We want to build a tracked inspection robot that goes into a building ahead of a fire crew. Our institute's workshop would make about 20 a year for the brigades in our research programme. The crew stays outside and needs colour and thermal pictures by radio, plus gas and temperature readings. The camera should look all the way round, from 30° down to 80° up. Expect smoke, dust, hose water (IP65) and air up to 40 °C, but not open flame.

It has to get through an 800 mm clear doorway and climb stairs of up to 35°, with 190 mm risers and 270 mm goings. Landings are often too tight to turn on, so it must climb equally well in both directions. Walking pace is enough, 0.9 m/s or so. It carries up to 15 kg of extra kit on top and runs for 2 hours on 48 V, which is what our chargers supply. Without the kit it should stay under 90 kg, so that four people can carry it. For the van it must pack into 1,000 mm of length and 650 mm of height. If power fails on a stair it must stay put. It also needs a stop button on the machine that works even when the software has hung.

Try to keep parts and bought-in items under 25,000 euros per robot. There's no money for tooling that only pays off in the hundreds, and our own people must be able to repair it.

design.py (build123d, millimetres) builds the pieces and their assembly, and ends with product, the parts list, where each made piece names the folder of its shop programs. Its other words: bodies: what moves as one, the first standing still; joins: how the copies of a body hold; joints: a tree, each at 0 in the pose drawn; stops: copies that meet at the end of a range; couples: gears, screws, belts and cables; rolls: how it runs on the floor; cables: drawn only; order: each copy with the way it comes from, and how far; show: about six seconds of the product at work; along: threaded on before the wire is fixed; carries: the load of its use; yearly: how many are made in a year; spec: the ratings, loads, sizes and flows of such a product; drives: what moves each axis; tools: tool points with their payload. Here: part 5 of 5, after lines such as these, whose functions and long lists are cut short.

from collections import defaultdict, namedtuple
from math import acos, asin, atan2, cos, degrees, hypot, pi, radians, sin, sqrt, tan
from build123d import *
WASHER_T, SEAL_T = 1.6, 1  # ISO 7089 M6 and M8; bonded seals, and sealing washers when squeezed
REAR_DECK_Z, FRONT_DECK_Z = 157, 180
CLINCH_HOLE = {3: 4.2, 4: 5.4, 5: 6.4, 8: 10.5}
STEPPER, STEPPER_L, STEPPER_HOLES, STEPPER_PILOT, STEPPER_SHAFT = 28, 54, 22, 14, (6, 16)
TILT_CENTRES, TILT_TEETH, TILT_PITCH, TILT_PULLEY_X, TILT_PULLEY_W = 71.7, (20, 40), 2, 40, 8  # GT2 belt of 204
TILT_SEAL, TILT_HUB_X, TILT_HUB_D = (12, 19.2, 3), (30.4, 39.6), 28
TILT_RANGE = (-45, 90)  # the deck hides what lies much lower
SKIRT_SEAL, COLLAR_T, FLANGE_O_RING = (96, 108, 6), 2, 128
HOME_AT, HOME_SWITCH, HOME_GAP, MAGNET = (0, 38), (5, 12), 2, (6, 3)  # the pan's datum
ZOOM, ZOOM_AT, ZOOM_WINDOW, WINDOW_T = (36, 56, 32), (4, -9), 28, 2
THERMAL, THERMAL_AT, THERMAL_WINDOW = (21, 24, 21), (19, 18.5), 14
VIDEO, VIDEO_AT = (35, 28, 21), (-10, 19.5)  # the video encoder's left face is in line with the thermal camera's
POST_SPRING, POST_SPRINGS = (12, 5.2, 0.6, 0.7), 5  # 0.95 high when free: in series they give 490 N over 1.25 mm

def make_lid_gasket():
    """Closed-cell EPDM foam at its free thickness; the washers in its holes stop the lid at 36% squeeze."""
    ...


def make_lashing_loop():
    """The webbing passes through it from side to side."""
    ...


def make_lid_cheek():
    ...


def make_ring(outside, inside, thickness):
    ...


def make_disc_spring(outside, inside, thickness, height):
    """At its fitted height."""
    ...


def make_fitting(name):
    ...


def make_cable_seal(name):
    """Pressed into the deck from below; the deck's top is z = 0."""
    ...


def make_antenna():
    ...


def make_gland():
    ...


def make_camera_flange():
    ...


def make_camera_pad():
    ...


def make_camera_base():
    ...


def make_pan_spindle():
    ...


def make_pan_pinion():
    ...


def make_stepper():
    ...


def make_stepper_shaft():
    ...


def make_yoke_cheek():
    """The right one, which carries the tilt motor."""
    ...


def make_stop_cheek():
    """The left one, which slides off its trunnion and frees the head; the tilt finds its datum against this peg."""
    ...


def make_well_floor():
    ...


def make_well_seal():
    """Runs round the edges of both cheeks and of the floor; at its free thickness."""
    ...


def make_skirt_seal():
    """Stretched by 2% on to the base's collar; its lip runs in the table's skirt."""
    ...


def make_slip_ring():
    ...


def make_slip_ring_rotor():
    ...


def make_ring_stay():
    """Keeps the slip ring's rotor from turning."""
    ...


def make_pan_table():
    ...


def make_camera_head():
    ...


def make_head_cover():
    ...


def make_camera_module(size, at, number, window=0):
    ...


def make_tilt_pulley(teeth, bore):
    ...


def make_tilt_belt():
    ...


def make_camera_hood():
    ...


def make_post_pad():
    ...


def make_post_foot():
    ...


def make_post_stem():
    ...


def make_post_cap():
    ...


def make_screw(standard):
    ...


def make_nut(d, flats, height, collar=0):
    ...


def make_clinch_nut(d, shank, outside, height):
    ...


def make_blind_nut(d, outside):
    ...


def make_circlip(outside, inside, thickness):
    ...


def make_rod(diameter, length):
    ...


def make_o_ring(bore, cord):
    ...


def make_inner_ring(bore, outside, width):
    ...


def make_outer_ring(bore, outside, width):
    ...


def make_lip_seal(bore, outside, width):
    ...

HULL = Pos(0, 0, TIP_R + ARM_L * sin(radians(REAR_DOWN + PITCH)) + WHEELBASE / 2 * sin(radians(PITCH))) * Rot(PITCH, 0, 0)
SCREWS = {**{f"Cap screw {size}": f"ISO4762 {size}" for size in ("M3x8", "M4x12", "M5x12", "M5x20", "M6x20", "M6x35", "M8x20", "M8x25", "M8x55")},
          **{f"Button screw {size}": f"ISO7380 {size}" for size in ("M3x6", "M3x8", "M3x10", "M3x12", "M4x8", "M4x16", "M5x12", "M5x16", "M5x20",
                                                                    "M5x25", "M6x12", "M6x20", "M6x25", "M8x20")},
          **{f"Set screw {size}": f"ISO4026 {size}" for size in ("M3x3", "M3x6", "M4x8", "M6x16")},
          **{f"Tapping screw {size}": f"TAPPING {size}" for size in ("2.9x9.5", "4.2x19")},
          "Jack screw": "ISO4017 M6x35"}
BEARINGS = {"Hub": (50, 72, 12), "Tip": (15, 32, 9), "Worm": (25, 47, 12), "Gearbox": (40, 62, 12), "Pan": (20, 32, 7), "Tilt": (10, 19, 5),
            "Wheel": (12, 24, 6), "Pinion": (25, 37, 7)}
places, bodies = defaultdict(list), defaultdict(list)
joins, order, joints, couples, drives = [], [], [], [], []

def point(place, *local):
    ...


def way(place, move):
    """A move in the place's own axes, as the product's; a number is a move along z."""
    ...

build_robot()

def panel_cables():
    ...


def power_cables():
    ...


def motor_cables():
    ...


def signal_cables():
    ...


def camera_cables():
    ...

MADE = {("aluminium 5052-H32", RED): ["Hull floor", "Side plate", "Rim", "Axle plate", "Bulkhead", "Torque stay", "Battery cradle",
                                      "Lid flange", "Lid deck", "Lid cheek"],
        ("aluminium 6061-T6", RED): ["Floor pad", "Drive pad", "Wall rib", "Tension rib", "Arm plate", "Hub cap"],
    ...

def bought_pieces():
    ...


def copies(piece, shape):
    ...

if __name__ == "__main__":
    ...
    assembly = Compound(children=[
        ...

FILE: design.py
        *copies("Lid cheek", make_lid_cheek()),  # Lid cheek
        *copies("Lashing loop", make_lashing_loop()),  # Lashing loop
        *copies("Clinch nut M4", make_clinch_nut(4, CLINCH_HOLE[4], 7.9, 2)),  # Clinch nut M4
        *copies("Blind nut M4", make_blind_nut(4, 6.4)),  # Blind nut M4
        *copies("Blind nut M5", make_blind_nut(5, 8)),  # Blind nut M5
        *copies("Pan cable seal", make_cable_seal("Pan")),  # Pan cable seal
        *copies("Spindle cable seal", make_cable_seal("Spindle")),  # Spindle cable seal
        *copies("Post cable seal", make_cable_seal("Post")),  # Post cable seal
        *copies("Main switch", make_fitting("Main switch")),  # Main switch
        *copies("Start button", make_fitting("Start button")),  # Start button
        *copies("Sealing washer M16", make_ring(20, 16, 1.25 * SEAL_T)),  # Sealing washer M16
        *copies("Panel nut M16", make_nut(16, 19, 4)),  # Panel nut M16
        *copies("Stop button", make_fitting("Stop button")),  # Stop button
        *copies("Battery gauge", make_fitting("Battery gauge")),  # Battery gauge
        *copies("Breather", make_fitting("Breather")),  # Breather
        *copies("Sealing washer M12", make_ring(16, 12, 1.25 * SEAL_T)),  # Sealing washer M12
        *copies("Panel nut M12", make_nut(12, 15, 4)),  # Panel nut M12
        *copies("Gland", make_gland()),  # Gland
        *copies("Antenna socket", make_fitting("Antenna socket")),  # Antenna socket
        *copies("Antenna", make_antenna()),  # Antenna
        *copies("Antenna insulator", make_ring(14, 9, 12)),  # Antenna insulator
        *copies("Post pad", make_post_pad()),  # Post pad
        *copies("Post foot", make_post_foot()),  # Post foot
        *copies("Post stem", make_post_stem()),  # Post stem
        *copies("Nut M5", make_nut(5, 8, 4.7, 1.5)),  # Nut M5
        *copies("Spring washer M5", make_disc_spring(*POST_SPRING)),  # Spring washer M5
        *copies("Button screw M5x25", make_screw(SCREWS["Button screw M5x25"])),  # Button screw M5x25
        *copies("Gas sensor", make_fitting("Gas sensor")),  # Gas sensor
        *copies("Post cap", make_post_cap()),  # Post cap
        *copies("Tapping screw 2.9x9.5", make_screw(SCREWS["Tapping screw 2.9x9.5"])),  # Tapping screw 2.9x9.5
        *copies("Button screw M4x16", make_screw(SCREWS["Button screw M4x16"])),  # Button screw M4x16
        *copies("Camera base", make_camera_base()),  # Camera base
        *copies("Pan bearing outer", make_outer_ring(*BEARINGS["Pan"])),  # Pan bearing outer
        *copies("Pan bearing inner", make_inner_ring(*BEARINGS["Pan"])),  # Pan bearing inner
        *copies("Camera motor", make_stepper()),  # Camera motor
        *copies("Camera motor shaft", make_stepper_shaft()),  # Camera motor shaft
        *copies("Button screw M3x10", make_screw(SCREWS["Button screw M3x10"])),  # Button screw M3x10
        *copies("Pan pinion", make_pan_pinion()),  # Pan pinion
        *copies("Yoke cheek", make_yoke_cheek()),  # Yoke cheek
        *copies("Stop cheek", make_stop_cheek()),  # Stop cheek
        *copies("Well floor", make_well_floor()),  # Well floor
        *copies("Well seal", make_well_seal()),  # Well seal
        *copies("Tilt seal", make_lip_seal(*TILT_SEAL)),  # Tilt seal
        *copies("Skirt seal", make_skirt_seal()),  # Skirt seal
        *copies("Head cable seal", make_ring(6.8, 3, 14)),  # Head cable seal
        *copies("Flange O ring", make_o_ring(FLANGE_O_RING, 2)),  # Flange O ring
        *copies("Slip ring", make_slip_ring()),  # Slip ring
        *copies("Slip ring rotor", make_slip_ring_rotor()),  # Slip ring rotor
        *copies("Ring stay", make_ring_stay()),  # Ring stay
        *copies("Home switch", make_rod(*HOME_SWITCH)),  # Home switch
        *copies("Home magnet", make_rod(*MAGNET)),  # Home magnet
        *copies("Button screw M3x12", make_screw(SCREWS["Button screw M3x12"])),  # Button screw M3x12
        *copies("Tilt bearing outer", make_outer_ring(*BEARINGS["Tilt"])),  # Tilt bearing outer
        *copies("Tilt bearing inner", make_inner_ring(*BEARINGS["Tilt"])),  # Tilt bearing inner
        *copies("Camera head", make_camera_head()),  # Camera head
        *copies("Zoom window", make_rod(ZOOM_WINDOW, WINDOW_T)),  # Zoom window
        *copies("Thermal window", make_rod(THERMAL_WINDOW, WINDOW_T)),  # Thermal window
        *copies("Head cover", make_head_cover()),  # Head cover
        *copies("Zoom camera", make_camera_module(ZOOM, ZOOM_AT, 0, ZOOM_WINDOW)),  # Zoom camera
        *copies("Thermal camera", make_camera_module(THERMAL, THERMAL_AT, 1, THERMAL_WINDOW)),  # Thermal camera
        *copies("Video encoder", make_camera_module(VIDEO, VIDEO_AT, 2)),  # Video encoder
        *copies("Head O ring", make_o_ring(88, 1.5)),  # Head O ring
        *copies("Hood O ring", make_o_ring(109, 2)),  # Hood O ring
        *copies("Set screw M3x3", make_screw(SCREWS["Set screw M3x3"])),  # Set screw M3x3
        *copies("Set screw M3x6", make_screw(SCREWS["Set screw M3x6"])),  # Set screw M3x6
        *copies("Button screw M3x8", make_screw(SCREWS["Button screw M3x8"])),  # Button screw M3x8
        *copies("Tilt pulley", make_tilt_pulley(TILT_TEETH[1], 10)),  # Tilt pulley
        *copies("Tilt motor pulley", make_tilt_pulley(TILT_TEETH[0], STEPPER_SHAFT[0] + 0.05)),  # Tilt motor pulley
        *copies("Tilt belt", make_tilt_belt()),  # Tilt belt
        *copies("Pan spindle", make_pan_spindle()),  # Pan spindle
        *copies("Pan table", make_pan_table()),  # Pan table
        *copies("Pan circlip", make_circlip(23.6, 19, 1.2)),  # Pan circlip
        *copies("Camera hood", make_camera_hood()),  # Camera hood
        *copies("Microphone", make_fitting("Microphone")),  # Microphone
        *copies("Grommet", make_fitting("Grommet")),  # Grommet
        *copies("Camera pad", make_camera_pad()),  # Camera pad
        *copies("Camera flange", make_camera_flange()),  # Camera flange
        *copies("Tapping screw 4.2x19", make_screw(SCREWS["Tapping screw 4.2x19"])),  # Tapping screw 4.2x19
        *copies("Button screw M5x12", make_screw(SCREWS["Button screw M5x12"])),  # Button screw M5x12
        *copies("Bonded seal M5", make_ring(10, 5.05, SEAL_T)),  # Bonded seal M5
        *copies("Lid gasket", make_lid_gasket()),  # Lid gasket
    ])

product = {
    "name": "Tracked firefighting inspection robot",
    "yearly": 20,
    "pieces": {**{name: {"folder": name.lower().replace(" ", "_"), "material": material, "finish": finish}
                  for (material, finish), names in MADE.items() for name in names}, **bought_pieces()},
    "bodies": bodies,
    # Metal threads without a locking insert go in with a medium locking sealant, and the screws of head and hood and the camera's pad are bedded in sealant;
    "joins": joins,
    "joints": joints,
    "stops": [{"joint": "tilt", "at": end, "between": ["Head cover-1", "Stop cheek-1"]} for end in TILT_RANGE],
    "couples": couples,
    "drives": drives,
    "tools": [{"on": "Lid deck-1", "at": point(HULL, 0, 75, FRONT_DECK_Z), "payload_kg": 15}],
    "rolls": {"along": [0, 1, 0], "wheels": [[c["follows"], c["between"][0]] for c in couples if c["follows"].endswith("idler")], "driven_by": "left rear idler"},
    # 48 V, 40 A: battery, fuse, contactor, power board; back by the battery's minus lead. The fuse is pulled for service.
    #   Four servo drivers, each behind a 20 A fuse on 2.5 mm2, feed their motor and brake (orange) and read its encoder (green).
    #   Two resistors on the power board precharge them, one in each leg of the lead to the stop button: a short there draws 80 mA.
    #   The charging socket reaches the battery through a 10 A fuse.
    #   Behind the contactor and a 20 A fuse, the chopper leads braking power into the resistor on the wall (white) from 56 V: 950 W briefly, 150 W for good.
    # 48 V, 2.2 A, fused at 5 A ahead of the contactor: the main switch (thin red pair) feeds converter, battery gauge and precharge. Off, it drops the contactor.
    # 12 V, 8 A: converter. From the control board, each behind its own fuse: computer 2.5 A,
    #   radio 2 A, network switch 1.5 A, the drivers' logic 1.1 A, gas sensor 0.3 A, stop circuit 0.5 A.
    #   The switch's white lead powers the video encoder in the head. That gives the zoom block 12 V and the thermal core 5 V, and sends both pictures back.
    # 5 V and 3.3 V, 0.5 A: on the control board, for its controller and the two flipper encoders (SSI on RS-422 pairs, green).
    # The control board drives both camera motors (grey), reads their encoders, the pan's home switch and the microphone, and leads the drivers' CAN bus (violet).
    #   All that turns with the pan is fed through the slip ring. The tilt homes against its stop.
    # The stop button (yellow) feeds the contactor's coil, the drivers' safe torque off pair (in the violet lead) and the stepper drivers' enable, and by its
    #   second contact the precharge: with no software it cuts all six drives, and the brakes close. Remote stop and watchdog open the return of coil and pair.
    "cables": power_cables() + motor_cables() + signal_cables() + panel_cables() + camera_cables(),
    "order": order,
    "carries": [{"on": ["Lid deck-1"], "newtons": 150}],
    "show": [{"move": {"left track": -180, "right track": -180, "pan": -70, "tilt": 25}, "seconds": 1.5},
             {"move": {"pan": 20, "tilt": -35, "front flippers": 34}, "seconds": 1.6},
             {"move": {"pan": 115, "tilt": 20, "front flippers": 68, "rear flippers": 34}, "seconds": 1.6},
             {"move": {"pan": 0, "tilt": 0, "front flippers": 0, "rear flippers": 0}, "seconds": 3.1},
             {"move": {"left track": 0, "right track": 0}, "seconds": 1}],
    "spec": {"grams": 82000, "volts": 48, "ip": 65, "run_hours": 2,  # IP65 is the hull's, the camera's and the gas sensor's; the post's shell is open to the air, and drained
             "loads": [{"joint": "front flippers", "newton_metres": 250}, {"joint": "left track", "newton_metres": 80},
                       {"on": "Road wheel-1", "newtons": 1200, "way": way(HULL, 1)}]},
}
